# Ducted-fan biped robot: product brief

**Who needs it**
- A university robotics group that studies how thrust helps a walking robot. Without it, a small biped topples when it reaches across a wide gap.
- Two robots a year. They carry no payload.

**What it must do**
- Step across a 450 mm gap between level edges, with both feet wholly on firm ground before and after.
- Set each foot in any position and attitude within its reach.
- Walk without thrust for ten minutes, with toes forward or turned out.
- Give thrust for up to 50 s per crossing, then rest for at least 6 minutes.
- Measure ground force up to 300 N under each foot, and the attitude of the pelvis.

**Size and mass**
- Hip joint to sole: 520 mm at most, so that the gap is close to the leg's length.
- Standing height without lines and tether: 800 mm at most.
- Mass: 8 kg at most.

**What it connects to**
- Supplies outside the test booth, through a tether: 24 V at most, about 3.5 kW in all. No battery on board.
- A host computer with RS-485 and USB.
- An existing overhead safety line, 2 m long, that gives 8 N/mm. The robot must survive a free drop of 100 mm into it.

**Safety and service**
- One stop button cuts thrust and joint power. Thrust also stops within 0.2 s when the host falls silent.
- Any joint drive can be changed in the laboratory with hand tools, without breaking a bond.

**Environment**
- Dry indoor booth, 15 to 30 °C, nobody inside during thrust.

**Cost**
- 15,000 euros a robot for bought and made parts, with no money for tooling.

The designer's answer:

# From a 450 mm gap to a fan on each toe

## What the gap asks

I turn both feet outward, so that the robot crosses sideways with its heels facing each other. Each sole reaches 80 mm behind its ankle and 120 mm ahead. A 450 mm gap therefore puts the ankles 450 + 80 + 80 = 610 mm apart.

With hips 210 mm apart, a 144 mm thigh and a 220 mm shin, the lead leg reaches out straight at 60° from plumb. The standing knee then bends 117°, inside its 125°. With both feet down, straight legs splay only 33°. The ankle stands 100 mm above the floor, so hip to sole is 464 mm.

In the reach, the robot's weight turns it about the standing heel with about 11 N m (an estimate from link masses that add up to 7.0 kg). Thrust has to balance that.

## Where the thrust acts

| Choice | Alternative | Why it loses |
|---|---|---|
| Fan on each toe, 92 mm ahead of the ankle | Fan on the pelvis | The pelvis is only 110 mm past the heel: 11 / 0.11 = 100 N. The toe is 622 mm past it: 11 / 0.622 = 18 N |
| Two servos on each pitch axis | One servo | A level leg asks about 6.2 N m; one servo is rated at 3.5 |
| Crossed roller bearing at hip yaw | Leg hung on the servo's shaft | 6.2 N m over a 10.3 mm journal is 600 N at each end |
| Sintered nylon shells | Milled aluminium; moulded nylon | Deep bays need many set-ups, and aluminium has over twice the density. Moulds can't be paid for by two to eight pieces a year |

A bought 70 mm fan gives 21 N, or 13 N m about the heel. It comes balanced as a unit, which matters at 45,000 rpm. It weighs 232 g and draws 65 A at 24 V.

## Twelve axes and what they carry

Free placing of a foot takes six axes a leg. Yaw and roll cross at the hip, roll and pitch meet in one block, and the same cross block serves hip and ankle. All twelve are driven directly by bus servos with absolute encoders.

| Axis | Static need, N m | Rated / stall, N m |
|---|---|---|
| Hip yaw | little; the bearing carries the leg | 2.1 / 7.6 |
| Hip roll | up to 9.3, on one foot with toes forward | 3.5 / 12.9 |
| Hip pitch, pair | 6.2, leg level; up to 9.3, on one foot with toes out | 7.0 / 25.8 |
| Knee, pair | 8, on one foot in a crouch | 7.0 / 25.8 |
| Ankle pitch, pair | 69 N × 0.12 m = 8.3 at the toe edge | 7.0 / 25.8 |
| Ankle roll | 69 N × 0.045 m = 3.1 at a rail | 3.5 / 12.9 |

Hip roll is the weak axis. With the free leg plumb it holds (1.2 kg × 105 mm + 2.9 kg × 210 mm) × 9.81 = 7.2 N m; with both legs leaning I estimate 9.3. The block's tail is one servo wide, which leaves a limit on duty. Ten minutes with toes forward need a stronger servo there before release, rated at least like a pitch pair, 7 N m, in a wider tail: the walk asks 9.3 × √0.4 = 5.9 N m by estimate, and the added mass raises that. The hip may then no longer share its block with the ankle.

## Getting torque into nylon

Screws that clamp nylon lose their grip as it creeps. Each driven cheek therefore holds a notched aluminium hub, 31 mm across and 4 mm thick. Seven M2.5 screws clamp it metal to metal on the horn: 7 × 1.6 kN × 0.2 × 11 mm = 25 N m, against 12.9 at stall. The notches pass the torque to the nylon.

The hubs are bedded in epoxy on a gauge, which takes up the print's scatter. A groove lets the horn's pilot slide in sideways, so a yoke fits over horns already in place.

Roll axes have a horn at the rear and an idler in a 6800 bearing in front. The idler has 0.3 mm of end float, so the horn alone places the joint lengthwise.

## A yaw joint that doesn't load its servo

The 25 × 41 × 8 bearing has a split outer ring. Its seat is 7.9 mm deep, so the retainer presses the ring shut unless the ring is 0.1 mm under its nominal width, which has to be measured before fitting. Both rings are clamped in aluminium. The yaw horn has no centre screw and stands 0.5 mm off its seat, so the leg's weight and moment stay off the servo.

## A shin on two tubes

Knee yoke and ankle fork are joined by two 16 × 3 mm tubes, 65 mm long, in sockets 24 and 20 mm deep. A 0.2 mm bond line round each tube lets a gauge set the knee and ankle axes parallel. A spring pin crosses each end.

## Pieces and processes

| Pieces | Material | Process and what it asks |
|---|---|---|
| Shells, yaw covers, yokes, blocks, fork, toe ring, fan posts, board holder | PA12 | Sintered; hollows need holes for the powder, bores need play |
| Pelvis bar | aluminium 6063-T6 | Standard 30 × 30 profile, sawn, drilled, anodised |
| Sole rails | aluminium 6063-T6 | 12 × 2 tube, sawn and cross-drilled |
| Yaw housing, yaw hub, flange, idler hubs | aluminium 6061-T6 | Turned, then drilled |
| Shin posts | aluminium 6061-T6 | Drawn tube, faced and cross-drilled |
| Cheek hubs | aluminium 6061-T6 | Laser-cut plate, drilled in a jig |
| Yaw retainer | aluminium 5052-H32 | Laser-cut sheet |
| Hub and throttle boards | FR4 | Etched and soldered |

The price aim decides this table. Nothing needs a mould or die, and the money goes into 18 servos and two fans. Other bought parts include the bearings, fan controllers, force sensors, inertial sensor, plugs and fasteners.

## Power and leads that must miss the inlet

The servos run on 14.8 V. One leg at stall draws 8 × 5.5 + 4 = 48 A, so each leg has its own hub board with a 60 A inlet and four fused leads. Each fan has its own 24 V pair down the outer cheeks.

The tether is tied to the bar, so no pull reaches a plug. Leads to the boards cross under the sling. Each ankle trunk is tied to a shin post and enters the fork from behind, which keeps its slack away from the fan.

## Hanging it up

The joints have no brakes, so the legs fold when power goes. Two M6 eyes stand 107 mm each side of the bar's middle, almost above the hips. For a 100 mm drop the line peaks at 69 + √(69² + 2 × 8 × 69 × 100) = about 410 N. Sling legs at 38° then pull each eye with 410 / (2 cos 38°) = 260 N. The pair of eyes is rated at 490 N.

## Order of assembly and service

1. Set inserts and bed hubs and idler bearings.
2. Slide each servo into its bay, screw it to the wall, and fit its horn from outside.
3. Build the yaw joint, and tighten its retainer once the bearing has centred itself, before the hip yoke covers the screws. Then add hip yoke, hip block, thigh and shin.
4. Build ankle block, foot and toe as one group: the fan drops into its posts, and the toe ring slides between the rails. Then fit this group into the fork.
5. Bolt both legs under the bar, then tie the leads and rig the sling.

To change a servo, the yokes round it come off their screws (at hip yaw the bearing too), then the horn and the case screws, and the servo slides out. An M6 screw draws out the idler hub. No bond is broken.

## Check against the brief

| Target | Verdict |
|---|---|
| 450 mm gap | Reach met for the lead foot. Balance, and bringing the second foot over, to be tested: 13 N m of thrust against about 11, which has to be summed again with the heavier hip roll servos and force sensors |
| Any foot position and attitude | Met within the joint ranges: six axes a leg |
| Ten minutes' walk, toes out | To be tested: 9.3 × √0.4 = 5.9 N m rms on a pair rated at 7 |
| Ten minutes' walk, toes forward | Missed: hip roll may hold 9.3 N m for only 8 s a minute |
| Thrust 50 s, rest 6 min | Met: the fan is allowed 60 s, then 5 min of rest |
| Ground force 300 N; attitude | Force missed at the toe's end: the sensor takes 500 N but only 25 N m, which is 176 N at a rail's toe end, 142 mm away. Met within 83 mm of its axis. Before release the toe's end needs a sensor for at least 300 N × 0.1423 m = 42.7 N m, which may make the foot heavier and taller. Attitude met: inertial sensor on the bar |
| Hip to sole 520 mm | Met: 464 mm |
| Height 800 mm | Met: 685 mm over the eyes |
| Mass 8 kg | Met as drawn: about 7.0 kg, though my own budget was 6.5. The stronger servos and sensors must fit into the 1 kg left |
| 24 V, about 3.5 kW | Met at rated load: 2 × 24 × 65 + 14.8 × 26 = 3.5 kW. All servos at stall would add about 1 kW, so the host must be set to cap their current during thrust |
| RS-485 and USB | Met: RS-485 to the throttle board and both hubs, USB through a converter to the inertial sensor |
| 100 mm drop | Eyes met by calculation, 410 N against 490; the whole robot to be tested |
| Stop button; silent host | To be tested; thrust pulses are set to end after 0.1 s, which leaves 0.1 s for the controller to react and the rotor to run down. If it coasts longer, the controller needs a brake |
| Drive change with hand tools | Met, but a hip servo means taking the leg partly down |
| Dry booth, 15 to 30 °C | Dryness met; the shells are open for cooling and have no seals. The servos' heat in their bays at 30 °C is to be measured on the ten minutes' walk |
| Two a year | Met; no process needs a mould or die, only simple jigs and gauges |
| 15,000 euros | Not costed: quotes for all parts have to be added up before release, with the jigs and gauges, for which there is no tooling money. Sintered nylon, standard profile and bought drives serve it |

Other points stay open. The knee pair exceeds its rating for seconds in a one-footed crouch, and so do the hip pitch pair on one foot with toes out and the ankle pair with all the weight at the toe's edge. How long each may do so has to be set from the servos' temperature. The fan inlet has no guard and the outlet stays open, so the booth has to keep people out. A lock for the booth's door therefore comes with the robot, and no fan runs before it is fitted. It holds the contactors of the fans' supply open until the door is locked, and keeps the door shut for 30 s after they open; a handle inside frees it at any time. That the rotors stand still within those 30 s has to be timed from outside on the first run. A wire guard would cost thrust, and the reach needs 18 of the 21 N. Joint limits exist only in software, which holds nothing once power is cut; the joints need mechanical stops before release. The model doesn't yet include the changes called for above: it still has the 3.5 N m servo at hip roll and the 25 N m force sensor, and neither joint stops nor the door's lock.

design.py (build123d, millimetres) builds the pieces and their assembly, and ends with product, the parts list, where each made piece names the folder of its shop programs. Its other words: bodies: what moves as one, the first standing still; joins: how the copies of a body hold; joints: a tree, each at 0 in the pose drawn; flexible: thin and springy; cables: drawn only; order: each copy with the way it comes from, and how far; show: about six seconds of the product at work; yearly: how many are made in a year; spec: the ratings, loads, sizes and flows of such a product; drives: what moves each axis; tools: tool points with their payload; balances: it walks, flies, swims or balances; tolerances: datums, sizes and fits that matter, by piece. Part 1 of 4:

FILE: design.py
"""Biped with twelve servo axes and a ducted fan on each toe, stepping over a gap."""
import math
from collections import defaultdict, namedtuple

from build123d import *


# ---------------------------------------------------------------- sizes
# A link's own axes: x toward the toe, y to its left, z up, with the origin on its joint.
HIP_SPACING = 210
BAR_Z = 173  # middle of the bar above the hip axes
THIGH = 144
SHIN = 220
ANKLE_HEIGHT = 100
FAN_X = 92  # fan ahead of the ankle

AXES = ("hip yaw", "hip roll", "hip pitch", "knee", "ankle pitch", "ankle roll")
POSE = {"left": (90, 0, -66.5, 115, -50.5, 0), "right": (-90, 0, -63, -26, 76, 0)}  # from upright, toes forward
YAW_RANGE = {"left": (-10, 135), "right": (-135, 10)}
RANGES = ((-30, 30), (-113, 30), (-32, 125), (-52, 95), (-25, 25))  # hip roll to ankle roll

# Screws: clearance hole and counterbore by thread
CLEAR = {2: 2.4, 2.5: 2.9, 3: 3.4, 4: 4.5, 5: 5.5}
SINK = {2.5: 5.2, 3: 6.4}
PITCH = {2: 0.4, 2.5: 0.45, 3: 0.5, 4: 0.7, 5: 0.8, 6: 1}
KNURL = 1  # a heat-set insert is this much wider than its thread
LEAD_IN, EDGE = 0.5, 0.3  # chamfers where pieces go together, and on other turned edges

# Bus servos at 14.8 V: output along z, case face on z = 0, tail toward +y; their inside is the supplier's
Servo = namedtuple("Servo", "width nose tail depth stall rated rpm")  # torques in N m
LEG_SERVO = Servo(33.5, 13.75, 44.75, 44, 12.9, 3.5, 37)  # roll and pitch axes: the case and ratings of the XM540-W270
SMALL_SERVO = Servo(35, 14, 42, 38, 7.6, 2.1, 61)  # yaw axes: those of the DRS-0602
SERVO_CORNER, SERVO_COVER = 6, 8.5
SERVO_HOLES = [(x, y) for x in (-13, 13) for y in (13, 28)]
SERVO_THREAD_DEPTH = 7.5
JOURNAL_D, JOURNAL_BOTTOM, JOURNAL_TOP, SHAFT_TOP, SHAFT_THREAD_DEPTH = 10, -17, -6.7, -0.2, 9
SPLINE_D, SPLINE_ROOT, SPLINE_TEETH, SPLINE_L, SPLINE_GRIP = 9, 8.2, 25, 6, 0.02
SOCKET_X, SOCKET_Z, SOCKET_DEPTH, LAMP_Z = 7, -24, 6, -15
BUS_PLUG, PLUG_L, PLUG_GRIP = (12, 4), 9, 0.04

# The servo's own horn, in its axes: eight M2.5 on a 22 circle, and a neck that reaches into the case
HORN_D, HORN_BACK, HORN_FACE, HORN_PCD, HORN_NECK_D = 26, -0.8, 3.5, 22, 13
PILOT_D, PILOT_H, HORN_SCREW_SEAT = 10, 2, 2.3

# Cheek hub: a notched plate in each cheek, which the horn screws clamp metal to metal
HUB_D, HUB_T, HUB_PROUD, HUB_NOTCH_D, HUB_CORNER, HUB_SLOT, BOND = 31, 4, 0.5, 5, 1, 10.2, 0.1
HUB_SCREW_SEAT = HORN_FACE + HUB_T

# Shells round the servos
WALL = 3  # under the servo's face
CASE_SCREW_TOP, COUNTERSINK_D = WALL - 0.2, 6
SERVO_PLAY, SERVO_GUIDE, SERVO_AIR, MOUTH_L = 0.25, 7, 1.5, 1.5  # a bay guides the case near its face; behind that, air passes round it
PITCH_FACE = LEG_SERVO.depth + SERVO_PLAY  # pitch servos' faces from the leg's middle
ROLL_FACE = -PITCH_FACE - LEG_SERVO.width / 2
SHELL_T = 43
SHELL_HALF = PITCH_FACE + WALL
VENT_T, VENT_PITCH = 3.5, 12
BLOCK_FLOOR, BLOCK_RIM, BLOCK_TOP, BLOCK_CORNER = -17, 35, 43, 8
BLOCK_EAR = WALL + SERVO_GUIDE  # length of the raised ends
BLOCK_VENT_L, BLOCK_VENT_Z, BLOCK_VENT_Y, BLOCK_VENT_X = 18, 8, 32, -43
BLOCK_NOSE = 28.5  # front boss, which holds the idler's bearing

# Yokes
CHEEK_R, CHEEK_T, REAR_T, CHEEK_EDGE = 21, 9, 8, 2
CORE_W, SKIN, CORE_START, POWDER_HOLE = 32, 2.5, 18.5, 4  # hollows in cheeks and webs
CHEEK_FACE = HORN_FACE + HUB_PROUD  # a cheek's inside, from the servo's face
CHEEK_IN = PITCH_FACE + CHEEK_FACE
CHEEK_OUT = CHEEK_IN + CHEEK_T
HUB_HOLE, PILOT_PLAY = 6, 0.4
REAR_IN = ROLL_FACE - CHEEK_FACE
REAR_OUT = REAR_IN - REAR_T
FRONT_IN = 30
FRONT_OUT = FRONT_IN + CHEEK_T
RECESS_D, REAR_RECESS, SIDE_RECESS = 29, 1.5, 0.6
WEB_ROW = [(4.5, 3), (30, 4.5)]  # holes for cable ties each side of a web's middle: place, diameter

# Idler on a 6800 bearing
IDLER_BORE, IDLER_OD, IDLER_B = 10, 19, 5
IDLER_FLANGE_D, IDLER_FLANGE_T, IDLER_SEAT, IDLER_PCD, IDLER_THREAD, IDLER_STEP_D = 25, 2, 35.5, 19, 6, 12
END_FLOAT = 0.3  # at the bearing's inner ring: the horn alone places a roll axis lengthwise
IDLER_L, IDLER_STEP_L = IDLER_SEAT - BLOCK_NOSE + IDLER_B, IDLER_SEAT - BLOCK_NOSE - END_FLOAT
SLIP, SEAT_PLAY = 0.01, 0.3  # a hub slides into its bearing; a printed seat has room for its scatter and the adhesive

HIP_YOKE_TOP, HIP_YOKE_WEB = 82, 70
HIP_YOKE_OUT = [(FRONT_OUT, 76), (34, HIP_YOKE_TOP), (-38, HIP_YOKE_TOP), (-67, 77), (REAR_OUT, 72)]
HIP_YOKE_IN = [(REAR_IN, 62), (-57, 68), (-39, HIP_YOKE_WEB), (24, HIP_YOKE_WEB), (FRONT_IN, 63)]
HIP_CORE_END, HIP_WEB_CORE = 58, (-50, -24)

# Yaw joint: a crossed roller bearing 25 x 41 x 8, with both rings clamped in metal, takes the leg's weight and moment off the servo
YAW_BORE, YAW_OD, YAW_B, YAW_TRACK, YAW_ROLLER = 25, 41, 8, 32.7, 3
FLANGE_D, FLANGE_T, FLANGE_PCD, FLANGE_NECK_D, INNER_SHOULDER, OUTER_SHOULDER = 41, 6, 33, 28.5, 31, 35
RETAINER_D, RETAINER_T, RETAINER_PCD, RETAINER_GAP, RING_NIP = 55, 2.5, 48, 0.5, 0.1
YAW_RING = HIP_YOKE_TOP + FLANGE_T + RETAINER_GAP + RETAINER_T  # the bearing's underside
HOUSING_H, HOUSING_PLAY, REGISTER_H = 10, 0.6, 3
YAW_HUB_L, YAW_HUB_BORE, YAW_PILOT_D, YAW_SCREW_PCD, YAW_SCREW_SINK, YAW_SCREW_HEAD = 8, PILOT_D + 0.1, 8, 17, 4.5, 7.5
YAW_HUB_PILOT = YAW_PILOT_D - 0.03
FLANGE_SHOULDER = YAW_RING - HIP_YOKE_TOP
FLANGE_L = FLANGE_SHOULDER + YAW_B - 0.2  # short of the hub, so that the screws clamp the ring
YAW_HORN_AT, HORN_FLOAT = YAW_RING + YAW_B + YAW_HUB_L + HORN_FACE, 0.5  # the yaw horn stands off its seat, and has no centre screw
YAW_FACE = YAW_HORN_AT + HORN_FLOAT
YOKE_SCREW_SEAT, YOKE_SCREW_ROOM, PIN_D, PIN_L, PIN_WALL = HIP_YOKE_WEB + 2, 10, 4, 16, 0.8
YAW_SHELL_D, YAW_SHELL_BOTTOM, YAW_SHELL_EDGE = 74, 84, 5
YAW_FLAT, YAW_SLIT_Z, YAW_SLIT = 32, 103, 2
COVER_W, COVER_TOP, COVER_T, COVER_PLAY, COVER_WINDOW, COVER_WINDOW_Z = 40, 153, 1.5, 0.3, (31, 28), 135
CLIP_Z, CLIP_W, CLIP_SLIT, CLIP_BARB, CLIP_RAMP = 130, 12, 1, 0.8, 3  # a snap arm in each side of the cover
YAW_VENT_L, YAW_VENT_T, YAW_VENT_Z, YAW_VENT_PITCH = 37, 6, 127.5, 16
YAW_HOLLOW, YAW_WALL, YAW_RIB, YAW_VENT_LAND, YAW_LAND = (112, 154), 3, 19, 32, 4
BAR_SCREW_X, NUT_SEAT = 27, 141
NUT_WINDOW_W, NUT_WINDOW_H, NUT_WINDOW_Z, NUT_FLATS, NUT_GRIP = 11, 17, 127.5, 7, 0.06
TONGUE_W, TONGUE_H, TONGUE_L = 7.8, 2, 40

# Thigh
THIGH_WEB, THIGH_SPLIT = -52, -63
TONGUE_IN, TONGUE_END = 35, -98.5
TONGUE_SCREWS = [(x, z) for x in (-11, 11) for z in (-82, -94)]
TONGUE_PLAY = 0.2
THIGH_ROW = (4.5, 15, 26)  # holes each side of the web's middle
KNEE_WINDOW_W, KNEE_WINDOW_TOP, KNEE_WINDOW_BOTTOM = 62, -75, -107
KNEE_VENT_L, KNEE_VENT_Z = 35, 13

# Shin
KNEE_WEB, KNEE_WEB_UNDER, KNEE_BEND, KNEE_WEB_X = -68, -79, -34, 16
POST_X, POST_Y, POST_D, POST_SPAN = 13, 17, 16, 48  # span: from web to web
POST_BOSS_D, POST_BOSS_TAPER, POST_BOSS_BLEND, KNEE_BOSS_H, FORK_BOSS_H = 28, 0.5, 2, 16, 11
POST_PIN_AT, POST_PIN_L, POST_VENT, GLUE_HOLE, GLUE_HOLE_BACK = 15, 24, 5.5, 3, 4  # the pin from a post's end; the hole for the epoxy from a socket's mouth
POST_WALL, POST_FLOOR, POST_PLAY = 3, 3, 0.4  # the play is the bond line
FORK_TOP = KNEE_WEB_UNDER - POST_SPAN
FORK_WEB, FORK_WEB_X, FORK_BEND = FORK_TOP - 12, 11, 28 - SHIN
FORK_HOLE_X, FORK_HOLE_Z = 9, FORK_WEB + 3.5
POST_BOTTOM = FORK_WEB + POST_FLOOR
POST_L = KNEE_WEB - POST_FLOOR - POST_BOTTOM
WEB_CORE_L, POST_COLUMN_D = 86, 24

# Foot
FOOT_FLOOR, FOOT_UNDER = -61, -72
FOOT_YOKE_OUT = [(FRONT_OUT, -60), (16, FOOT_UNDER), (-48, FOOT_UNDER), (REAR_OUT, -64)]
FOOT_YOKE_IN = [(REAR_IN, -56), (-58, FOOT_FLOOR), (16, FOOT_FLOOR), (FRONT_IN, -54)]
FOOT_CORE_END = -52
PEDESTAL_X, PEDESTAL_D, PEDESTAL_END = -15, 52, -82
SENSOR_D, SENSOR_H, SENSOR_PCD, SENSOR_THREAD_DEPTH, SENSOR_LEAD_X = 40, 13, 30, 6, 15
SOLE_TOP, SOLE_UNDER, SOLE_L, SOLE_RIDGE = -83, -98, 45, 24
SOLE_POCKET, SOLE_POCKET_Y = (20, 14, 7), 26
SENSOR_TOP = SOLE_TOP + SENSOR_H
SENSOR_SCREW_GRIP = 5.5
RAIL_D, RAIL_WALL, RAIL_Y, RAIL_HEEL, RAIL_TOE = 12, 2, 45, -80, 120
RAIL_Z = RAIL_D / 2 - ANKLE_HEIGHT
SOLE_SCREW_X, RING_SCREW_X = 16, 12
RAIL_HOLES = [PEDESTAL_X - SOLE_SCREW_X, PEDESTAL_X + SOLE_SCREW_X, FAN_X - RING_SCREW_X, FAN_X + RING_SCREW_X]
RING_OD, RING_ID, RING_TOP = 95, 74, -84
RING_FLATS, RING_LANDS = 88, 65  # across the rails, outside and inside
FAN_POST_R, FAN_POST_T, FAN_POST_W, FAN_POST_TOP, FAN_POST_SLOT = 43, 9, 20, -25, -46
EAR_W, EAR_PIN_Z, EAR_PLAY, LUG_SCREW_SUNK = 30, -77.5, 0.2, 3.5
AMPLIFIER = (46, 26, 8)
AMPLIFIER_X, AMPLIFIER_SOCKET, FOOT_TIE_X = -29, (-5, 0), -45
SENSOR_PLUG, SENSOR_SOCKET, SENSOR_SLOT = (9, 3), (16, 0), (13, 7)  # the plug on the sensor's lead passes the slot in the foot yoke

# Fan, a bought unit, about its own axis at the ankle's height
FAN_BORE, FAN_OD, COLLAR_D, LAP = 70, 73, 75, 3
LIP_D, LIP_TOP, LIP_R, LIP_T = 84, 10, 6, 1.5
VANE_RING_TOP, VANE_RING_BOTTOM = 3, -25
VANES, VANE_T, VANE_TOP, VANE_BOTTOM, VANE_ROOT_R = 5, 1.5, 0, -7, 2.2
NOSE_D, NOSE_BARREL, NOSE_TIP, NOSE_TIP_R, NOSE_ARC = 19, 2, 27, 1, 70
DUCT_TOP, DUCT_BOTTOM, COLLAR_H = VANE_RING_BOTTOM + LAP, -50, 4
LUG_T, LUG_R, LUG_BOTTOM, LUG_ROOT_R, LUG_HOLES = 3, 47, -43, 3.2, (-31, -38.5)
STATOR_T, STATOR_ROOT_R, SEAT_TOP, SEAT_UNDER, POD_D, SEAT_HOLE = 2, 3.2, -28, -31, 32, 13
AIR_HOLE, AIR_HOLE_PCD = 5, 21  # cooling air enters behind the rotor, passes through seat and motor, and leaves at the tail
LEAD_SLOT_L, LEAD_SLOT_W, LEAD_SLOT_Z, SLEEVE_T, SLEEVE_PROUD = 16, 6.4, -40, 0.9, 4
TAIL_TAPER, TAIL_END, TAIL_END_D, TAIL_ARC, TAIL_VENT = -77, -90, 18, 20, 14
MOTOR_D, MOTOR_L, MOTOR_SHAFT, MOTOR_SHAFT_TOP, MOTOR_ROTOR_D, MOTOR_END_T = 30, 48, 4, -20, 14, 4
ADAPTER_D, ADAPTER_BOTTOM, STEM_D, STEM_TOP = 11, -29, 6, -10
ROTOR_D, ROTOR_HUB_D, ROTOR_BOTTOM, ROTOR_TOP, ROTOR_NOSE, BLADES = 69.2, 30, -25, -12, -7.6, 12
FAN_RPM = 45000

# Fan controller, on the outer cheek of the fork
ESC = (36, 16, 58)
ESC_X = {"left": 8, "right": -4}  # set by hand under its tie
ESC_Z, ESC_CAN_D, ESC_CAN_L, ESC_TIE_Z, ESC_TIE_W = -125, 12, 16, -150.5, 4.8

# Pelvis: the standard profile 30 x 30, slot 8
BAR, BAR_L, BAR_CORNER, BAR_BORE, BAR_CORNER_HOLE, BAR_CORNER_AT = 30, 300, 2, 6.8, 4.2, 11.6
SLOT_W, SLOT_LIP, SLOT_INSIDE, SLOT_SIDE, SLOT_DEPTH = 8.2, 2.1, 16.5, 4.8, 9
CAP_T, CAP_PEG = 3, 8
EYE_X, EYE_D, EYE_WIRE, EYE_Z, EYE_THREAD, EYE_SHANK = 107, 28, 6, 17, 6, 10
EYE_COLLAR, EYE_WASHER = (17, 6), (18, 6.4, 1.6)  # across and high; ISO 7093 M6: across, bore and thick
ANCHOR_X, ANCHOR_SLOPE = 134, 54  # the tether's tie, in the bar's rear slot
HOLDER_T, HOLDER_EAR_X, HOLDER_EAR_H, HOLDER_EAR_T, HOLDER_MID = 3, 64, 20, 4, (-21, 27)
TRAY_X, TRAY_Z, TRAY_W, TRAY_H, TRAY_RIM, TRAY_DEPTH, TRAY_WINDOW = 39.5, 2.5, 32, 77, 2, 9, (11, 52)
STANDOFF_D, STANDOFF_H, BOARD_T = 6, 7, 1.6
HUB_BOARD, BOARD_CORNER = (27, 72), 2
HUB_BOARD_HOLES = [(x, y) for x in (-10, 10) for y in (-32.5, 32.5)]
THROTTLE_BOARD_D, THROTTLE_BOARD_Z, THROTTLE_BOARD_PCD, BOARD_HOLE = 44, 3, 37, 2.2
SHELF_T = 5
IMU, IMU_PLUG = (45, 30, 22), (21, 11, 5)
IMU_HOLES, IMU_FLANGE = [(x, y) for x in (-18.5, 18.5) for y in (-11, 11)], 2.4

# Cables and what hangs on them
POWER_D, PHASE_D, BUS_D, LINK_D, SIGNAL_D = 5, 4, 4.5, 3, 2
PAIR_GAP = POWER_D / 2 + 0.15
BULLET_D, BULLET_L = 6.2, 22
COUPLER, COUPLER_SEAM = (18, 9, 31), 0.5  # the connector in a fan's supply pair
SPLICE_D, SPLICE_BORE, SPLICE_L = 9, 7, 22
SLING_D, LINE_D, SLING_SLEEVE = 3, 4, (7.6, 6.4, 20)  # the sleeve: across, bore and long
CONVERTER, CONVERTER_PLUG, TERMINAL = (24, 14, 52), (31, 13, 12), (21, 10, 10)
TIE_W, TIE_T, TIE_HEAD = 2.5, 1, 4.6
ANCHOR_W, ANCHOR_T, ANCHOR_HEAD, ANCHOR_HOLE, ANCHOR_EYE_T = 4.8, 1.3, (8, 10.6, 5.6), 5.3, 1.9
CHEEK_POUCH, CONVERTER_POUCH = (14, 8), (22, 20)  # room for the leads under a tie
POST_POUCH, POST_TIE_SLANT = (BUS_D + 0.2, 12), 35  # room for a trunk that crosses a shin post's tie at this angle
POST_TIE_R, POST_TIE_Z = (POST_D + POST_POUCH[0]) / 2, (KNEE_WEB_UNDER - KNEE_BOSS_H + FORK_TOP + FORK_BOSS_H) / 2
POST_STRANDS = {"left": [(180, 1)], "right": [(270, 1), (90, -1)]}  # where each strand lies round the post, and whether it rises or falls there
TIE_BUNDLES = {"Tether tie": 21, "Gather tie": 16, "Pair tie": 13}
ANCHOR_BACK = (TIE_BUNDLES["Tether tie"] + ANCHOR_T + ANCHOR_HEAD[0]) / 2  # from the bundle's axis to the eye's back
ANCHOR_ARM = TIE_BUNDLES["Tether tie"] / 2 + ANCHOR_HEAD[2] + ANCHOR_HOLE  # and to its screw
THIGH_TIE_Z, KNEE_TIE_Z, ANKLE_TIE_Z = -36, -26, 26 - SHIN
CHEEK_TIES = (("thigh", THIGH_TIE_Z), ("shin", KNEE_TIE_Z), ("shin", ANKLE_TIE_Z))
TIE_GROOVE_W, TIE_GROOVE = TIE_W + 1, TIE_T + 0.3  # inside a cheek, so that its tie stays out of the joint's running gap
HUB_SOCKETS = {"supply": (0, 24.5), "hip": (1.4, 14), "ankle": (1.4, 4), "knee": (1.4, -6), "yaw": (1.4, -16), "link": (3.5, -25)}
THROTTLE_SOCKETS = {"host": (0, 16.5), "left link": (8, -9.5), "right link": (-8, -9.5), "left throttle": (9, 8), "right throttle": (-9, 8)}
SUPPLY_SOCKET_H, POWER_SOCKET_H, SIGNAL_SOCKET_H = 16, 11, 7
SUPPLY_POLES = {"plus": -3.6, "minus": 3.6}  # along a hub board's x; the XT60's chamfered end is minus

# ---------------------------------------------------------------- places within a link
HERE = Location()
CENTRE = [(0, 0)]
SIDES = (1, -1)
UP = (Align.CENTER, Align.CENTER, Align.MIN)
SIDE_VIEW = Plane.XZ
FRONT_VIEW = Plane.YZ


def facing(origin, z, y):
    """The place at origin whose own z and y point these ways."""
    return Location(Plane(origin, x_dir=Vector(y).cross(Vector(z)), z_dir=z))


def circle_of(diameter, count, start=0):
    turns = [math.radians(start + 360 * k / count) for k in range(count)]
    return [(diameter / 2 * math.cos(a), diameter / 2 * math.sin(a)) for a in turns]


HORN_HOLES = circle_of(HORN_PCD, 8)
IDLER_HOLES = circle_of(IDLER_PCD, 8)
IDLER_SCREWS = IDLER_HOLES[::2]
HUB_SCREWS = [(x, y) for x, y in HORN_HOLES if y < HORN_PCD / 2 - 1]  # the eighth would lie in the pilot's slot
HUB_NOTCHES = [(x, y) for x, y in circle_of(HUB_D, 8, 22.5) if y < HUB_D / 4]
AIR_HOLES = circle_of(AIR_HOLE_PCD, 6)
SENSOR_HOLES = circle_of(SENSOR_PCD, 4, 45)
THROTTLE_BOARD_HOLES = circle_of(THROTTLE_BOARD_PCD, 3, 30)
RETAINER_HOLES = circle_of(RETAINER_PCD, 8, 22.5)
YAW_HORN_SCREWS, YAW_SCREWS = HORN_HOLES[::2], circle_of(YAW_SCREW_PCD, 4, 45)
YOKE_SCREWS, YOKE_PINS = circle_of(FLANGE_PCD, 4, 45), circle_of(FLANGE_PCD, 2)
POSTS = [(POST_X, s * POST_Y) for s in SIDES]
BAR_HOLES = [a * HIP_SPACING / 2 + b * BAR_SCREW_X for a in SIDES for b in SIDES]

PITCH_SERVOS = [facing((0, s * PITCH_FACE, 0), (0, s, 0), (0, 0, 1)) for s in SIDES]
ROLL_SERVO = facing((ROLL_FACE, 0, 0), (-1, 0, 0), (0, 0, 1))
YAW_SERVO = facing((0, 0, YAW_FACE), (0, 0, -1), (0, 1, 0))
YAW_HORN = YAW_SERVO * Pos(0, 0, HORN_FLOAT)
FORWARD = facing((0, 0, 0), (1, 0, 0), (0, 0, 1))
SIDEWAYS = {s: facing((0, 0, 0), (0, s, 0), (0, 0, 1)) for s in SIDES}
OVER = Rot(180, 0, 0)
TIP = {1: HERE, -1: Rot(0, 0, 180)}  # a cheek's tip lies toward its servo's tail (1) or nose (-1)
KNEE = Pos(0, 0, -THIGH)
ANKLE = Pos(0, 0, -SHIN)
POST_HOLES = (POST_PIN_AT, POST_L - POST_PIN_AT)
FORK_PINS, KNEE_PINS = ([Pos(x, y, POST_BOTTOM + z) * FORWARD for x, y in POSTS] for z in POST_HOLES)
POST_TIE = Pos(POST_X, POST_Y, POST_TIE_Z)
HUB_BOARDS = {s: Pos(s * TRAY_X, BAR / 2 + STANDOFF_H, TRAY_Z) * SIDEWAYS[1] for s in SIDES}
THROTTLE_BOARD = Pos(0, BAR / 2 + STANDOFF_H, THROTTLE_BOARD_Z) * SIDEWAYS[1]
AMPLIFIER_BUS, AMPLIFIER_INPUT = (facing((*spot, AMPLIFIER[2]), (1, 0, 0), (0, 0, 1)) for spot in (AMPLIFIER_SOCKET, SENSOR_SOCKET))


def fork_middle(z):
    """The x of the middle of the fork's slanted cheek."""
    return FORK_WEB_X * (z - FORK_BEND) / (FORK_TOP + 1 - FORK_BEND)


def rail_screws(xs):
    """Places on the rails' axes, facing outward."""
    return [Pos(x, s * RAIL_Y, RAIL_Z) * SIDEWAYS[s] for s in SIDES for x in xs]


# ---------------------------------------------------------------- features that pieces share
def boss(place, d, z0, z1, points=CENTRE, mode=Mode.ADD):
    """Round bosses along the z of a place."""
    with Locations(*[place * Pos(x, y, z0) for x, y in points]):
        Cylinder(d / 2, z1 - z0, align=UP, mode=mode)


def bore(place, d, z0, z1, points=CENTRE):
    boss(place, d, z0, z1, points, Mode.SUBTRACT)


def lead_in(place, d, z, points=CENTRE, way=1):
    """A chamfer at the mouth of a bore that opens toward +z (way 1) or -z of its place."""
    small, large = d / 2 - LEAD_IN, d / 2 + LEAD_IN
    with Locations(*[place * Pos(x, y, z - way * LEAD_IN) for x, y in points]):
        Cone(*(small, large)[::way], 2 * LEAD_IN, mode=Mode.SUBTRACT)


def counterbore(place, thread, z0, seat, z1, points=CENTRE):
    """A clearance hole from z0 to the head's seat, and the head's room from there to z1."""
    bore(place, CLEAR[thread], z0, seat, points)
    bore(place, SINK[thread], seat, z1, points)


def insert_hole(place, thread, top, length, points=CENTRE, beyond=2.5):
    """The seat of a heat-set insert, with room under it for the screw's tip."""
    bore(place, thread + KNURL, top - length, top, points)
    if beyond:
        bore(place, CLEAR[thread] - 0.2, top - length - beyond, top, points)


def slab(xs, ys, zs, mode=Mode.ADD, place=HERE):
    with Locations(place * Pos(*(sum(span) / 2 for span in (xs, ys, zs)))):
        Box(*(abs(b - a) for a, b in (xs, ys, zs)), mode=mode)


def both(half):
    return -half, half


def outline(plane, points, radius=0, square=0):
    """A sketch through the points; its corners are rounded, but for the first few that stay square."""
    with BuildSketch(plane) as sketch:
        with BuildLine():
            Polyline(*points, close=True)
        make_face()
        if radius:
            fillet([v for v in sketch.vertices() if all(math.dist((v.X, v.Y), p) > 0.01 for p in points[:square])], radius)
    return sketch.sketch


def turned(points, mode=Mode.ADD):
    """Revolves a section of (radius, z) about z."""
    revolve(outline(SIDE_VIEW, points), Axis.Z, mode=mode)


def vents(plane, centre, length, depth, width=VENT_T, pitch=VENT_PITCH, count=3):
    """A stack of cooling slots, cut from the plane along its normal."""
    with BuildSketch(plane) as slots:
        with Locations(centre), GridLocations(1, pitch, 1, count):
            SlotOverall(length, width)
    extrude(slots.sketch, depth, mode=Mode.SUBTRACT)


def sharp_edges(part):
    """The edges at which two faces meet at an angle."""
    faces = defaultdict(list)
    for face in part.faces():
        for edge in face.edges():
            faces[edge].append(face)
    return [e for e, two in faces.items() if len(two) == 2 and two[0].normal_at(e @ 0.5).dot(two[1].normal_at(e @ 0.5)) < 0.9]


def servo_outline(servo, play, tail):
    """A servo's case seen along its output, grown by a play."""
    x, nose = servo.width / 2 + play, -servo.nose - play
    return [(x, tail), (-x, tail), (-x, nose + SERVO_CORNER), (SERVO_CORNER - x, nose), (x - SERVO_CORNER, nose), (x, nose + SERVO_CORNER)]


def servo_bay(place, servo, depth, mouth, reach=WALL + 1, air=SERVO_AIR):
    """Room for a servo, which slides straight in at a flared mouth; the wall under its face has the horn's opening and four countersinks."""
    face, half = Plane(place), servo.width / 2 + SERVO_PLAY
    extrude(outline(face, servo_outline(servo, SERVO_PLAY, mouth + SERVO_CORNER)), depth, dir=-face.z_dir, mode=Mode.SUBTRACT)
    if air:
        slab(both(half + air), (0, mouth), (-depth, -SERVO_GUIDE), Mode.SUBTRACT, place)
    with BuildSketch(Plane(place * Pos(0, mouth - MOUTH_L, -depth / 2) * SIDEWAYS[1])) as flare:
        Rectangle(2 * half, depth)
    extrude(flare.sketch, MOUTH_L, taper=-25, mode=Mode.SUBTRACT)
    bore(place, HORN_D + 1, 0, WALL + 1)
    lead_in(place, HORN_D + 1, WALL)
    bore(place, CLEAR[2.5], 0, WALL, SERVO_HOLES)
    bore(place, COUNTERSINK_D, WALL, reach, SERVO_HOLES)
    sunk = (COUNTERSINK_D - CLEAR[2.5]) / 2
    with Locations(*[place * Pos(x, y, WALL - sunk) for x, y in SERVO_HOLES]):
        Cone(CLEAR[2.5] / 2, COUNTERSINK_D / 2, sunk, align=UP, mode=Mode.SUBTRACT)


def hub_outline(plane, play=0):
    """The notched rim of a cheek hub, grown by a play."""
    with BuildSketch(plane) as rim:
        Circle(HUB_D / 2 + play)
        with Locations(*HUB_NOTCHES):
            Circle(HUB_NOTCH_D / 2 - play, mode=Mode.SUBTRACT)
        fillet(rim.vertices().filter_by(lambda v: abs(v.Y) > 0.01), HUB_CORNER + play)
    return rim.sketch


def pilot_way(plane, width, length):
    """The horn's pilot slides to the axis along this slot, from a flared mouth toward +y."""
    with BuildSketch(plane) as slot:
        SlotCenterPoint((0, length), (0, 0), width)
        with Locations((0, length)):
            Trapezoid(width + 2, 3, 70, rotation=180, align=(Align.CENTER, Align.MIN))
    return slot.sketch


def horn_seat(place, tip, thick=CHEEK_T, recess=SIDE_RECESS):
    """The pocket for a cheek's hub and the groove for the horn's pilot
    Outside lie a recess and the holes through which the horn screws go in."""
    place, outside = place * TIP[tip], CHEEK_FACE + thick
    inside = Plane(place).offset(CHEEK_FACE)
    extrude(hub_outline(inside, 2 * BOND), HUB_SCREW_SEAT + BOND - CHEEK_FACE, mode=Mode.SUBTRACT)
    lead_in(place, HUB_D + 4 * BOND, CHEEK_FACE - LEAD_IN / 2, way=-1)
    extrude(pilot_way(inside, PILOT_D + 2 * PILOT_PLAY, CHEEK_R), PILOT_H, mode=Mode.SUBTRACT)
    bore(place, HUB_HOLE, HUB_SCREW_SEAT, outside)
    bore(place, SINK[2.5], HUB_SCREW_SEAT, outside, HORN_HOLES)
    bore(place, RECESS_D, outside - recess, outside)


def core(place, inside, thick, spine, exits=True, groove=None):
    """Hollows a plate that lies on z = inside of a place, along a line of (x, y); the skin stays as thick behind a tie's groove at y = groove.
    A hole at each end lets the powder out"""
    corners = [(x + CORE_W / 2, y) for x, y in spine] + [(x - CORE_W / 2, y) for x, y in reversed(spine)]
    middle, inward = inside + thick / 2, math.copysign(POWDER_HOLE / 2 + 0.5, spine[-1][1] - spine[0][1])
    extrude(outline(Plane(place).offset(middle), corners, POWDER_HOLE), thick / 2 - SKIN, both=True, mode=Mode.SUBTRACT)
    if groove is not None:
        slab(both(CORE_W / 2 + CHEEK_EDGE), [groove + y for y in both(TIE_GROOVE_W / 2 + SKIN)], (inside + TIE_GROOVE, inside + TIE_GROOVE + SKIN), place=place)
    if exits:
        bore(place, POWDER_HOLE, inside - SKIN, middle, [(x, y + way * inward) for (x, y), way in zip((spine[0], spine[-1]), SIDES)])


def roll_seats(tip, core_end):
    """The rear cheek's seat for the horn and the front cheek's for the idler; both cheeks are hollow from there on."""
    horn_seat(ROLL_SERVO, tip, REAR_T, REAR_RECESS)
    bore(FORWARD, IDLER_FLANGE_D + 0.6, IDLER_SEAT, FRONT_OUT)
    bore(FORWARD, IDLER_STEP_D + PILOT_PLAY, FRONT_IN, IDLER_SEAT)
    lead_in(FORWARD, IDLER_STEP_D + PILOT_PLAY, IDLER_SEAT)
    insert_hole(FORWARD, 2.5, IDLER_SEAT, 4, IDLER_SCREWS)
    spine = [(0, -tip * CORE_START), (0, core_end)]
    core(FORWARD, FRONT_IN, CHEEK_T, spine)
    core(ROLL_SERVO, CHEEK_FACE, REAR_T, spine)


def cheek_outline(plane, tip_z, root):
    """A cheek's outline: a half round about its axis at tip_z, joined to the corners of its root, which run from +x to -x."""
    way = 1 if root[0][1] < tip_z else -1
    with BuildSketch(plane) as cheek:
        with BuildLine():
            Polyline((CHEEK_R, tip_z), *root, (-CHEEK_R, tip_z))
            ThreePointArc((-CHEEK_R, tip_z), (0, tip_z + way * CHEEK_R), (CHEEK_R, tip_z))
        make_face()
        if bends := [v for v in cheek.vertices() if any(math.dist((v.X, v.Y), p) < 0.01 for p in root[1:-1] + root[:1] + root[-1:]) and abs(v.Y - tip_z) < max(abs(p[1] - tip_z) for p in root)]:
            fillet(bends, CHEEK_R / 2)
    return cheek.sketch


def pitch_yoke(yoke, side, tip, web, under, bevel):
    """Two cheeks of this side outline, joined by a web between two heights; tip is a height beyond the cheeks' ends."""
    way = math.copysign(1, tip - web)
    half = [(CHEEK_OUT, under + way * bevel), (CHEEK_OUT - bevel, under)]
    inner = [(CHEEK_IN, web + way * 6), (CHEEK_IN - 6, web)]
    mirrored = lambda points: points + [(-y, z) for y, z in reversed(points)]
    extrude(outline(FRONT_VIEW, [(-CHEEK_OUT, tip), (CHEEK_OUT, tip), *mirrored(half)], 5, square=2), 3 * CHEEK_R, both=True)
    extrude(outline(FRONT_VIEW, [(-CHEEK_IN, tip), (CHEEK_IN, tip), *mirrored(inner)], 5, square=2), 3 * CHEEK_R, both=True, mode=Mode.SUBTRACT)
    extrude(side, CHEEK_OUT + 1, both=True, mode=Mode.INTERSECT)
    fillet(sharp_edges(yoke.part), CHEEK_EDGE)


def core_cheeks(spine, tie_z):
    """Hollows both cheeks of a pitch yoke along a line of (x, z), and grooves their inside for a tie; either may be the leg's outer cheek."""
    floor = CHEEK_IN + TIE_GROOVE
    half = [(CHEEK_R - CHEEK_EDGE, floor), (CHEEK_R + 1, floor + CHEEK_EDGE + 1), (CHEEK_R + 1, CHEEK_IN - 1)]
    for s in SIDES:
        core(SIDEWAYS[s], CHEEK_IN, CHEEK_T, [(-s * x, z) for x, z in spine], groove=tie_z)
        groove = [(x, s * y) for x, y in half] + [(-x, s * y) for x, y in reversed(half)]
        extrude(outline(Plane.XY.offset(tie_z), groove), TIE_GROOVE_W / 2, both=True, mode=Mode.SUBTRACT)


def roll_yoke(yoke, outer, inner):
    """A front and a rear cheek about the x axis, joined by a web with these outer and inner corners."""
    way = math.copysign(1, outer[0][1])
    tip, far = -way * (CHEEK_R + 1), way * (HIP_YOKE_TOP + 1)
    extrude(outline(SIDE_VIEW, [(REAR_OUT, tip), (FRONT_OUT, tip), *outer], 5, square=2), CHEEK_R + 1, both=True)
    extrude(outline(SIDE_VIEW, [(FRONT_IN, tip), (REAR_IN, tip), *inner], 5, square=2), CHEEK_R + 1, both=True, mode=Mode.SUBTRACT)
    extrude(cheek_outline(FRONT_VIEW, 0, [(CHEEK_R, far), (-CHEEK_R, far)]), 1 - REAR_OUT, both=True, mode=Mode.INTERSECT)
    fillet(sharp_edges(yoke.part), CHEEK_EDGE)


def web_row(x, z0, z1):
    for y, d in WEB_ROW:
        bore(HERE, d, z0, z1, [(x, s * y) for s in SIDES])


def post_sockets(place, height, web_t, web_x, pins):
    """Two sockets for the shin posts, along z of the place. They reach down into the web, which is hollow but for a column round each.
    A post is bonded over the socket's whole depth and pinned across; the epoxy goes in at the side, and the air leaves through the floor."""
    r, floor = POST_BOSS_D / 2, POST_FLOOR - web_t
    foot = r + POST_BOSS_BLEND + 2 * BOND
    core(place, -web_t, web_t, [(web_x, y) for y in both(WEB_CORE_L / 2)], exits=False)
    boss(place, POST_COLUMN_D, -web_t, 0, POSTS)
    for x, y in POSTS:
        axes = Plane(place * Pos(x, y, 0))
        section = [(0, height), (0, -1), (foot, -1), (foot, 0), (r, 0), (r - POST_BOSS_TAPER, height)]
        revolve(outline(Plane(axes.location * Rot(90, 0, 0)), section, POST_BOSS_BLEND, square=4), Axis(axes.origin, axes.z_dir))
        bore(axes.location * Pos(0, 0, height - GLUE_HOLE_BACK) * SIDEWAYS[1 if y > 0 else -1], GLUE_HOLE, 0, r)
    bore(place, POST_D + POST_PLAY, floor, height, POSTS)
    lead_in(place, POST_D + POST_PLAY, height, POSTS)
    bore(place, POST_VENT, -web_t, floor, POSTS)
    for pin in pins:
        bore(pin, PIN_D, *both(r + 0.5))
        lead_in(pin, PIN_D, r)


def rail_saddles(xs):
    """Seats for both rails, with inserts for their screws."""
    for s in SIDES:
        bore(Pos(0, s * RAIL_Y, RAIL_Z) * FORWARD, RAIL_D, *both(RING_OD))
    for screw in rail_screws(xs):
        insert_hole(screw, 3, -RAIL_D / 2 - 0.5, 6)
        bore(screw, 3 + KNURL, -RAIL_D / 2 - 0.5, 0)


def spline(play):
    """The serration of the servo's output, less a play."""
    tips, roots = circle_of(SPLINE_D - play, SPLINE_TEETH), circle_of(SPLINE_ROOT - play, SPLINE_TEETH, 180 / SPLINE_TEETH)
    return [point for tooth in zip(tips, roots) for point in tooth]


def plug_socket(place, width, thick):
    """The keyed socket for a plug; its mouth lies on y = 0 of the place."""
    slab(both(width / 2), (-SOCKET_DEPTH, 0), both(thick / 2), Mode.SUBTRACT, place)
    slab(both(1.1), (-SOCKET_DEPTH, 0), (0, thick / 2 + 0.9), Mode.SUBTRACT, place)


def air_passages(hub_d, vane_t, corner):
    """The openings between a fan's vanes; one of them is centred on +y."""
    with BuildSketch(Plane.XY) as openings:
        Circle(FAN_BORE / 2)
        Circle(hub_d / 2, mode=Mode.SUBTRACT)
        with PolarLocations(0, VANES, -90):
            Rectangle(FAN_BORE, vane_t, align=(Align.MIN, Align.CENTER), mode=Mode.SUBTRACT)
        fillet(openings.vertices().filter_by(lambda v: abs(v.Y) > 0.01), corner)
    return openings.sketch


# ---------------------------------------------------------------- pelvis
def bar_section():
    """Outline of the profile, as corner points, and its holes, as (y, z, diameter)."""
    h, floor = BAR / 2, BAR / 2 - SLOT_DEPTH
    slope = SLOT_DEPTH - SLOT_SIDE
    flank = [(SLOT_W / 2, h), (SLOT_W / 2, h - SLOT_LIP), (SLOT_INSIDE / 2, h - SLOT_LIP), (SLOT_INSIDE / 2, h - SLOT_SIDE), (SLOT_INSIDE / 2 - slope, floor)]
    corner = [(h - BAR_CORNER + x, h - BAR_CORNER + y) for x, y in circle_of(2 * BAR_CORNER, 16)[:5]]
    side = corner + flank + [(-x, y) for x, y in reversed(flank)]
    points = []
    for _ in range(4):
        points, side = points + side, [(-y, x) for x, y in side]
    return points, [(0, 0, BAR_BORE)] + [(a * BAR_CORNER_AT, b * BAR_CORNER_AT, BAR_CORNER_HOLE) for a in SIDES for b in SIDES]


def make_pelvis_bar():
    points, voids = bar_section()
    with BuildPart() as bar:
        extrude(outline(FRONT_VIEW, points), BAR_L / 2, both=True)
        for y, z, d in voids:
            bore(FORWARD, d, *both(BAR_L / 2), [(y, z)])
        bore(HERE, CLEAR[4], *both(BAR / 2), [(x, 0) for x in BAR_HOLES])
    return bar.part


def make_end_cap():
    with BuildPart() as cap:
        with BuildSketch():
            RectangleRounded(BAR, BAR, BAR_CORNER)
        extrude(amount=CAP_T)
        fillet(cap.faces().sort_by(Axis.Z)[-1].edges(), 1)
        boss(HERE, BAR_BORE + 0.04, -CAP_PEG, 0)
        chamfer(cap.faces().sort_by(Axis.Z)[0].edges(), LEAD_IN)
    return cap.part


def make_slot_nut(thread):
    """Hammer nut for slot 8; its shoulders lie on z = 0 and the slot runs along x."""
    length, width, thick, bevel, neck = 16, 7.8, 4.2, 1.8, 1.6
    half = [(length / 2, 0), (length / 2, bevel - thick), (length / 2 - bevel, -thick)]
    with BuildPart() as nut:
        extrude(outline(FRONT_VIEW, half + [(-y, z) for y, z in reversed(half)]), width / 2, both=True)
        slab(both(width / 2), both(width / 2), (0, neck))
        bore(HERE, thread, -thick, neck)
    return nut.part


def make_lifting_eye():
    """Its collar seats on z = 0 and takes the side pull. The ring stands along the bar, in the sling's plane."""
    shank, collar, neck, c = EYE_THREAD / 2, EYE_COLLAR[0] / 2, EYE_COLLAR[1], LEAD_IN
    with BuildPart() as eye:
        turned([(0, -EYE_SHANK), (shank - c, -EYE_SHANK), (shank, c - EYE_SHANK), (shank, 0), (collar, 0), (collar, neck / 2), (EYE_WIRE / 3, neck), (0, neck)])
        with Locations(Pos(0, 0, EYE_Z) * SIDEWAYS[1] * Rot(0, 0, 90)):
            Torus((EYE_D - EYE_WIRE) / 2, EYE_WIRE / 2)
    return eye.part


def make_eye_washer():
    """It bridges the bar's slot under the eye's collar."""
    across, hole, thick = EYE_WASHER
    with BuildPart() as washer:
        boss(HERE, across, 0, thick)
        bore(HERE, hole, 0, thick)
    return washer.part


def make_board_holder():
    """Origin at the middle of the bar; the boards face +y."""
    back = Plane(Pos(0, BAR / 2, 0) * SIDEWAYS[1])
    trays = [(s * TRAY_X, TRAY_Z) for s in SIDES]
    with BuildPart() as holder:
        with BuildSketch(back):
            RectangleRounded(2 * HOLDER_EAR_X + HOLDER_EAR_H, HOLDER_EAR_H, 4)
        extrude(amount=HOLDER_EAR_T)
        slab(both(TRAY_X), (BAR / 2, BAR / 2 + HOLDER_EAR_T), HOLDER_MID)
        with BuildSketch(back), Locations(*trays):
            RectangleRounded(TRAY_W, TRAY_H, 4)
        extrude(amount=TRAY_DEPTH)
        with BuildSketch(back.offset(HOLDER_T)), Locations(*trays):
            RectangleRounded(TRAY_W - 2 * TRAY_RIM, TRAY_H - 2 * TRAY_RIM, 2)
        extrude(amount=TRAY_DEPTH, mode=Mode.SUBTRACT)
        with BuildSketch(back), Locations(*trays):
            RectangleRounded(*TRAY_WINDOW, 1)
        extrude(amount=TRAY_DEPTH, mode=Mode.SUBTRACT)
        slab(both(IMU[0] / 2), both(BAR / 2), (BAR / 2, BAR / 2 + SHELF_T))
        for board, holes in [*((b, HUB_BOARD_HOLES) for b in HUB_BOARDS.values()), (THROTTLE_BOARD, THROTTLE_BOARD_HOLES)]:
            boss(board, STANDOFF_D + 2.4 * (holes is HUB_BOARD_HOLES), 1 - STANDOFF_H, -3, holes)
            boss(board, STANDOFF_D, -3, 0, holes)
            insert_hole(board, 2, 0, 4, holes, beyond=STANDOFF_H - 4)
        insert_hole(HERE, 2.5, BAR / 2 + SHELF_T, 4, IMU_HOLES, beyond=1)
        bore(Location(back), CLEAR[5], 0, HOLDER_EAR_T, [(s * HOLDER_EAR_X, 0) for s in SIDES])
    return holder.part


def make_hub_board():
    with BuildPart() as board:
        with BuildSketch():
            RectangleRounded(*HUB_BOARD, BOARD_CORNER)
        extrude(amount=BOARD_T)
        bore(HERE, BOARD_HOLE, 0, BOARD_T, HUB_BOARD_HOLES)
    return board.part


def make_throttle_board():
    with BuildPart() as board:
        boss(HERE, THROTTLE_BOARD_D, 0, BOARD_T)
        bore(HERE, BOARD_HOLE, 0, BOARD_T, THROTTLE_BOARD_HOLES)
    return board.part


def make_inertial_sensor():
    with BuildPart() as imu:
        with BuildSketch():
            RectangleRounded(*IMU[:2], 2)
        extrude(amount=IMU[2])
        fillet(imu.faces().sort_by(Axis.Z)[-1].edges(), 1)
        with BuildSketch(Plane.XY.offset(IMU_FLANGE)), Locations(*[(x + math.copysign(2, x), y + math.copysign(2, y)) for x, y in IMU_HOLES]):
            RectangleRounded(11, 11, 3)
        extrude(amount=IMU[2], mode=Mode.SUBTRACT)
        bore(HERE, CLEAR[2.5], 0, IMU_FLANGE, IMU_HOLES)
        with BuildSketch(Plane(SIDEWAYS[-1]).offset(IMU[1] / 2)), Locations((0, IMU[2] / 2)):  # the plug, on its flange
            RectangleRounded(*IMU_PLUG[:2], 2)
        extrude(amount=1.5)
        boss(SIDEWAYS[-1], IMU_PLUG[1] - 2, IMU[1] / 2, IMU[1] / 2 + IMU_PLUG[2], [(0, IMU[2] / 2)])
        boss(SIDEWAYS[-1], 3, IMU[1] / 2, IMU[1] / 2 + 3, [(s * (IMU_PLUG[0] / 2 - 2.5), IMU[2] / 2) for s in SIDES])
        for s in SIDES:  # seam of the lid
            slab(both(IMU[0]), (s * (IMU[1] / 2 - 0.4), s * IMU[1]), (IMU[2] - 3.5, IMU[2] - 3), Mode.SUBTRACT)
            slab((s * (IMU[0] / 2 - 0.4), s * IMU[0]), both(IMU[1]), (IMU[2] - 3.5, IMU[2] - 3), Mode.SUBTRACT)
    return imu.part

def make_yaw_shell():
    """Origin at the hip's centre; the servo slides in from the front."""
    top, r = BAR_Z - BAR / 2, YAW_SHELL_D / 2
    inside, skirt, register, seat = r - YAW_WALL, r - YAW_SHELL_EDGE - 1.5, (RETAINER_D + HOUSING_PLAY) / 2, YAW_RING + HOUSING_H
    bolts = [(s * BAR_SCREW_X, 0) for s in SIDES]
    with BuildPart() as shell:
        boss(Rot(0, 0, -90), YAW_SHELL_D, YAW_SHELL_BOTTOM, top)
        fillet(shell.faces().sort_by(Axis.Z)[0].edges(), YAW_SHELL_EDGE)
        fillet(shell.faces().sort_by(Axis.Z)[-1].edges(), CHEEK_EDGE)
        slab(both(TONGUE_L / 2), both(TONGUE_W / 2), (top, top + TONGUE_H))  # keys into the bar's slot
        chamfer(shell.faces().sort_by(Axis.Z)[-1].edges(), LEAD_IN)
        slab(both(r), (YAW_FLAT, r), (YAW_SLIT_Z, top), Mode.SUBTRACT)
        slab(both(SMALL_SERVO.width / 2), (YAW_FLAT - YAW_SLIT, r), (YAW_SLIT_Z, YAW_SLIT_Z + YAW_SLIT), Mode.SUBTRACT)
        servo_bay(YAW_SERVO, SMALL_SERVO, SMALL_SERVO.depth + 2 * SERVO_PLAY, YAW_FLAT, reach=YAW_FACE - YAW_SHELL_BOTTOM, air=0)
        with BuildSketch(Plane.XY.offset(YAW_HOLLOW[0])):
            Circle(inside)
            with Locations((0, -YAW_VENT_LAND)):
                Rectangle(YAW_SHELL_D, YAW_VENT_LAND + YAW_FLAT - YAW_LAND, align=(Align.CENTER, Align.MIN), mode=Mode.INTERSECT)
            Rectangle(YAW_SHELL_D, YAW_RIB, mode=Mode.SUBTRACT)
        extrude(amount=YAW_HOLLOW[1] - YAW_HOLLOW[0], mode=Mode.SUBTRACT)
        turned([(0, YAW_SHELL_BOTTOM), (skirt, YAW_SHELL_BOTTOM), (inside, YAW_SHELL_BOTTOM + YAW_SHELL_EDGE), (inside, seat - REGISTER_H), (register + LEAD_IN, seat - REGISTER_H),
                (register, seat - REGISTER_H + LEAD_IN), (register, seat), (OUTER_SHOULDER / 2, seat), (OUTER_SHOULDER / 2, YAW_FACE - WALL), (0, YAW_FACE - WALL)], Mode.SUBTRACT)
        for x, y in SERVO_HOLES:
            if math.hypot(x, y) > register:  # the ways for the two front case screws open into the register
                slab((0, math.hypot(x, y)), both(COUNTERSINK_D / 2), (seat - REGISTER_H, seat), Mode.SUBTRACT, Rot(0, 0, math.degrees(math.atan2(y, x))))
        insert_hole(OVER, 3, -seat, 6, RETAINER_HOLES, beyond=2.2)
        vents(SIDE_VIEW.offset(OUTER_SHOULDER / 2 + YAW_WALL), (0, YAW_VENT_Z), YAW_VENT_L, r, YAW_VENT_T, YAW_VENT_PITCH)
        clip, catch = [CLIP_Z + z for z in both(CLIP_W / 2 + COVER_PLAY)], YAW_FLAT - YAW_LAND
        slab(both(COVER_W / 2 + COVER_PLAY), (catch, r), clip, Mode.SUBTRACT)  # the way for the cover's arms, and their catches
        slab(both(COVER_W / 2 + 2 * CLIP_BARB), (catch - CLIP_RAMP - 1, catch), clip, Mode.SUBTRACT)
        bore(HERE, CLEAR[4], NUT_SEAT, top, bolts)
        with BuildSketch(Plane.XY.offset(NUT_SEAT)), Locations(*bolts):
            RegularPolygon((NUT_FLATS - NUT_GRIP) / 2, 6, major_radius=False)  # grips an M4 nut
        extrude(amount=NUT_WINDOW_Z - NUT_SEAT, mode=Mode.SUBTRACT)
        lead_in(HERE, NUT_FLATS + 1, NUT_WINDOW_Z + NUT_WINDOW_H / 2, bolts, way=-1)
        bore(HERE, NUT_FLATS + 1 + 2 * LEAD_IN, NUT_WINDOW_Z, NUT_WINDOW_Z + NUT_WINDOW_H / 2, bolts)  # clears the window's corners under the lead-in
        for s in SIDES:
            with BuildSketch(FRONT_VIEW.offset(s * (BAR_SCREW_X - 5))), Locations((0, NUT_WINDOW_Z)):
                RectangleRounded(NUT_WINDOW_W, NUT_WINDOW_H, 3)
            extrude(amount=s * r, mode=Mode.SUBTRACT)
    return shell.part


def make_yaw_cover():
    """In the yaw shell's axes. It closes the bay round the servo's tail, with a window for the plugs; pinching its arms frees it."""
    half, bottom, inside = COVER_W / 2, YAW_SLIT_Z + YAW_SLIT, SMALL_SERVO.tail + COVER_PLAY
    hook = YAW_FLAT - YAW_LAND - BOND
    arm = [(half, inside), (half, hook), (half + CLIP_BARB, hook), (half - EDGE, hook - CLIP_RAMP), (half - COVER_T, hook - CLIP_RAMP), (half - COVER_T, inside)]
    with BuildPart() as cover:
        slab(both(half), (YAW_FLAT, inside + COVER_T), (bottom, COVER_TOP))
        fillet(cover.faces().sort_by(Axis.Y)[-1].edges(), 1)
        slab(both(half - COVER_T), (YAW_FLAT, inside), (bottom + COVER_T, COVER_TOP - COVER_T), Mode.SUBTRACT)
        with BuildSketch(Plane(SIDEWAYS[1]).offset(inside)), Locations((0, COVER_WINDOW_Z)):
            RectangleRounded(*COVER_WINDOW, 1)
        extrude(amount=COVER_T, mode=Mode.SUBTRACT)
        slab(both(half), (YAW_FLAT, inside), [CLIP_Z + z for z in both(CLIP_W / 2 + CLIP_SLIT)], Mode.SUBTRACT)
        for s in SIDES:
            extrude(outline(Plane.XY.offset(CLIP_Z), [(s * x, y) for x, y in arm]), CLIP_W / 2, both=True)
    return cover.part


# ---------------------------------------------------------------- servo and hubs
def make_servo_case(servo):
    with BuildPart() as case:
        extrude(outline(Plane.XY, servo_outline(servo, 0, servo.tail), 2), servo.depth, dir=(0, 0, -1))
        for z in (-SERVO_COVER, SERVO_COVER - servo.depth):  # seams of the gear cover and the back cover
            with BuildSketch(Plane.XY.offset(z)):
                add(outline(Plane.XY, servo_outline(servo, 1, servo.tail + 1)))
                add(outline(Plane.XY, servo_outline(servo, -0.4, servo.tail - 0.4), 2), mode=Mode.SUBTRACT)
            extrude(amount=0.5, mode=Mode.SUBTRACT)
        bore(HERE, HORN_D + 0.6, HORN_BACK - 0.4, 0)
        bore(HERE, HORN_NECK_D + 1, JOURNAL_TOP, 0)
        bore(HERE, JOURNAL_D + 0.06, JOURNAL_BOTTOM - 0.05, 0)
        bore(HERE, 2.5, -SERVO_THREAD_DEPTH, 0, SERVO_HOLES)
        for s in SIDES:
            plug_socket(Pos(s * SOCKET_X, servo.tail, SOCKET_Z), *BUS_PLUG)
        boss(SIDEWAYS[1], 4, servo.tail, servo.tail + 0.6, [(0, LAMP_Z)])  # status lamp
    return case.part


def make_servo_output():
    with BuildPart() as shaft:
        boss(HERE, JOURNAL_D, JOURNAL_BOTTOM, JOURNAL_TOP)
        extrude(outline(Plane.XY.offset(JOURNAL_TOP), spline(-SPLINE_GRIP)), SHAFT_TOP - JOURNAL_TOP, dir=(0, 0, 1))
        bore(HERE, 3, SHAFT_TOP - SHAFT_THREAD_DEPTH, SHAFT_TOP)
    return shaft.part


def make_plug(width, thick):
    """Keyed by a rib; it stands in a socket whose mouth is at y = 0."""
    with BuildPart() as plug:
        slab(both((width + PLUG_GRIP) / 2), (-SOCKET_DEPTH, PLUG_L - SOCKET_DEPTH), both((thick + PLUG_GRIP) / 2))
        slab(both(1), (-SOCKET_DEPTH, PLUG_L - SOCKET_DEPTH), (0, thick / 2 + 0.8))
    return plug.part


def make_horn():
    r, neck, pilot, top, end, c = HORN_D / 2, HORN_NECK_D / 2, PILOT_D / 2, HORN_FACE + PILOT_H, SHAFT_TOP - SPLINE_L, LEAD_IN
    with BuildPart() as horn:
        turned([(0, end), (neck, end), (neck, HORN_BACK), (r, HORN_BACK), (r, HORN_FACE - c), (r - c, HORN_FACE), (pilot, HORN_FACE), (pilot, top - c), (pilot - c, top), (0, top)])
        extrude(outline(Plane.XY.offset(end), spline(0)), SPLINE_L, dir=(0, 0, 1), mode=Mode.SUBTRACT)
        lead_in(HERE, SPLINE_ROOT + c, end, way=-1)
        counterbore(HERE, 3, SHAFT_TOP, HORN_SCREW_SEAT, top)
        bore(HERE, 2.5, HORN_BACK, HORN_FACE, HORN_HOLES)
    return horn.part


def cheek_hub_blank():
    with BuildSketch() as blank:
        add(hub_outline(Plane.XY))
        add(pilot_way(Plane.XY, HUB_SLOT, HUB_D / 2), mode=Mode.SUBTRACT)
    return blank.sketch


def make_cheek_hub():
    """Lies on the horn with z = 0. Its notches drive the nylon: 17 MPa at the servo's stall"""
    with BuildPart() as hub:
        extrude(cheek_hub_blank(), HUB_T)
        bore(HERE, CLEAR[2.5], 0, HUB_T, HUB_SCREWS)
    return hub.part


def make_idler_hub():
    """The flange's underside lies on z = 0. The step keeps the bearing in its seat, and a screw in the centre thread draws the hub out"""
    r, step, stub, c = IDLER_FLANGE_D / 2, IDLER_STEP_D / 2, (IDLER_BORE - SLIP) / 2, EDGE
    with BuildPart() as hub:
        turned([(0, -IDLER_L), (stub - LEAD_IN, -IDLER_L), (stub, LEAD_IN - IDLER_L), (stub, -IDLER_STEP_L), (step - c, -IDLER_STEP_L), (step, c - IDLER_STEP_L),
                (step, 0), (r - c, 0), (r, c), (r, IDLER_FLANGE_T), (0, IDLER_FLANGE_T)])
        bore(HERE, IDLER_THREAD, -IDLER_L, IDLER_FLANGE_T)
        bore(HERE, CLEAR[2.5], 0, IDLER_FLANGE_T, IDLER_HOLES)
    return hub.part


def make_yaw_hub():
    """Hangs under the yaw horn, and bears on the bearing's inner ring with z = 0"""
    r, pilot, c = INNER_SHOULDER / 2, YAW_HUB_PILOT / 2, LEAD_IN
    with BuildPart() as hub:
        turned([(0, -PILOT_H), (pilot - c, -PILOT_H), (pilot, c - PILOT_H), (pilot, 0), (r - EDGE, 0), (r, EDGE), (r, YAW_HUB_L - EDGE), (r - EDGE, YAW_HUB_L), (0, YAW_HUB_L)])
        bore(HERE, YAW_HUB_BORE, YAW_HUB_L - PILOT_H - c, YAW_HUB_L)
        lead_in(HERE, YAW_HUB_BORE, YAW_HUB_L)
        counterbore(OVER, 2.5, -YAW_HUB_L, HUB_T - YAW_HUB_L, 0, YAW_HORN_SCREWS)
        bore(HERE, 4, 0, YAW_HUB_L, YAW_SCREWS)  # M4
    return hub.part


def make_yoke_flange():
    """Stands on the hip yoke with z = 0; its shank fills the inner ring, which it clamps against the yaw hub"""
    r, shoulder, shank, c = FLANGE_D / 2, FLANGE_NECK_D / 2, (YAW_BORE - SLIP) / 2, LEAD_IN
    with BuildPart() as flange:
        turned([(0, 0), (r - EDGE, 0), (r, EDGE), (r, FLANGE_T - EDGE), (r - EDGE, FLANGE_T), (shoulder, FLANGE_T), (shoulder, FLANGE_SHOULDER), (shank, FLANGE_SHOULDER),
                (shank, FLANGE_L - c), (shank - c, FLANGE_L), (0, FLANGE_L)])
        bore(HERE, YAW_PILOT_D, FLANGE_L - PILOT_H - c, FLANGE_L)
        lead_in(HERE, YAW_PILOT_D, FLANGE_L)
        bore(HERE, CLEAR[4], 0, FLANGE_L, YAW_SCREWS)
        bore(HERE, YAW_SCREW_HEAD, 0, YAW_SCREW_SINK, YAW_SCREWS)
        bore(HERE, 4, 0, FLANGE_T, YOKE_SCREWS)  # M4
        bore(HERE, PIN_D, 0, FLANGE_T, YOKE_PINS)
    return flange.part
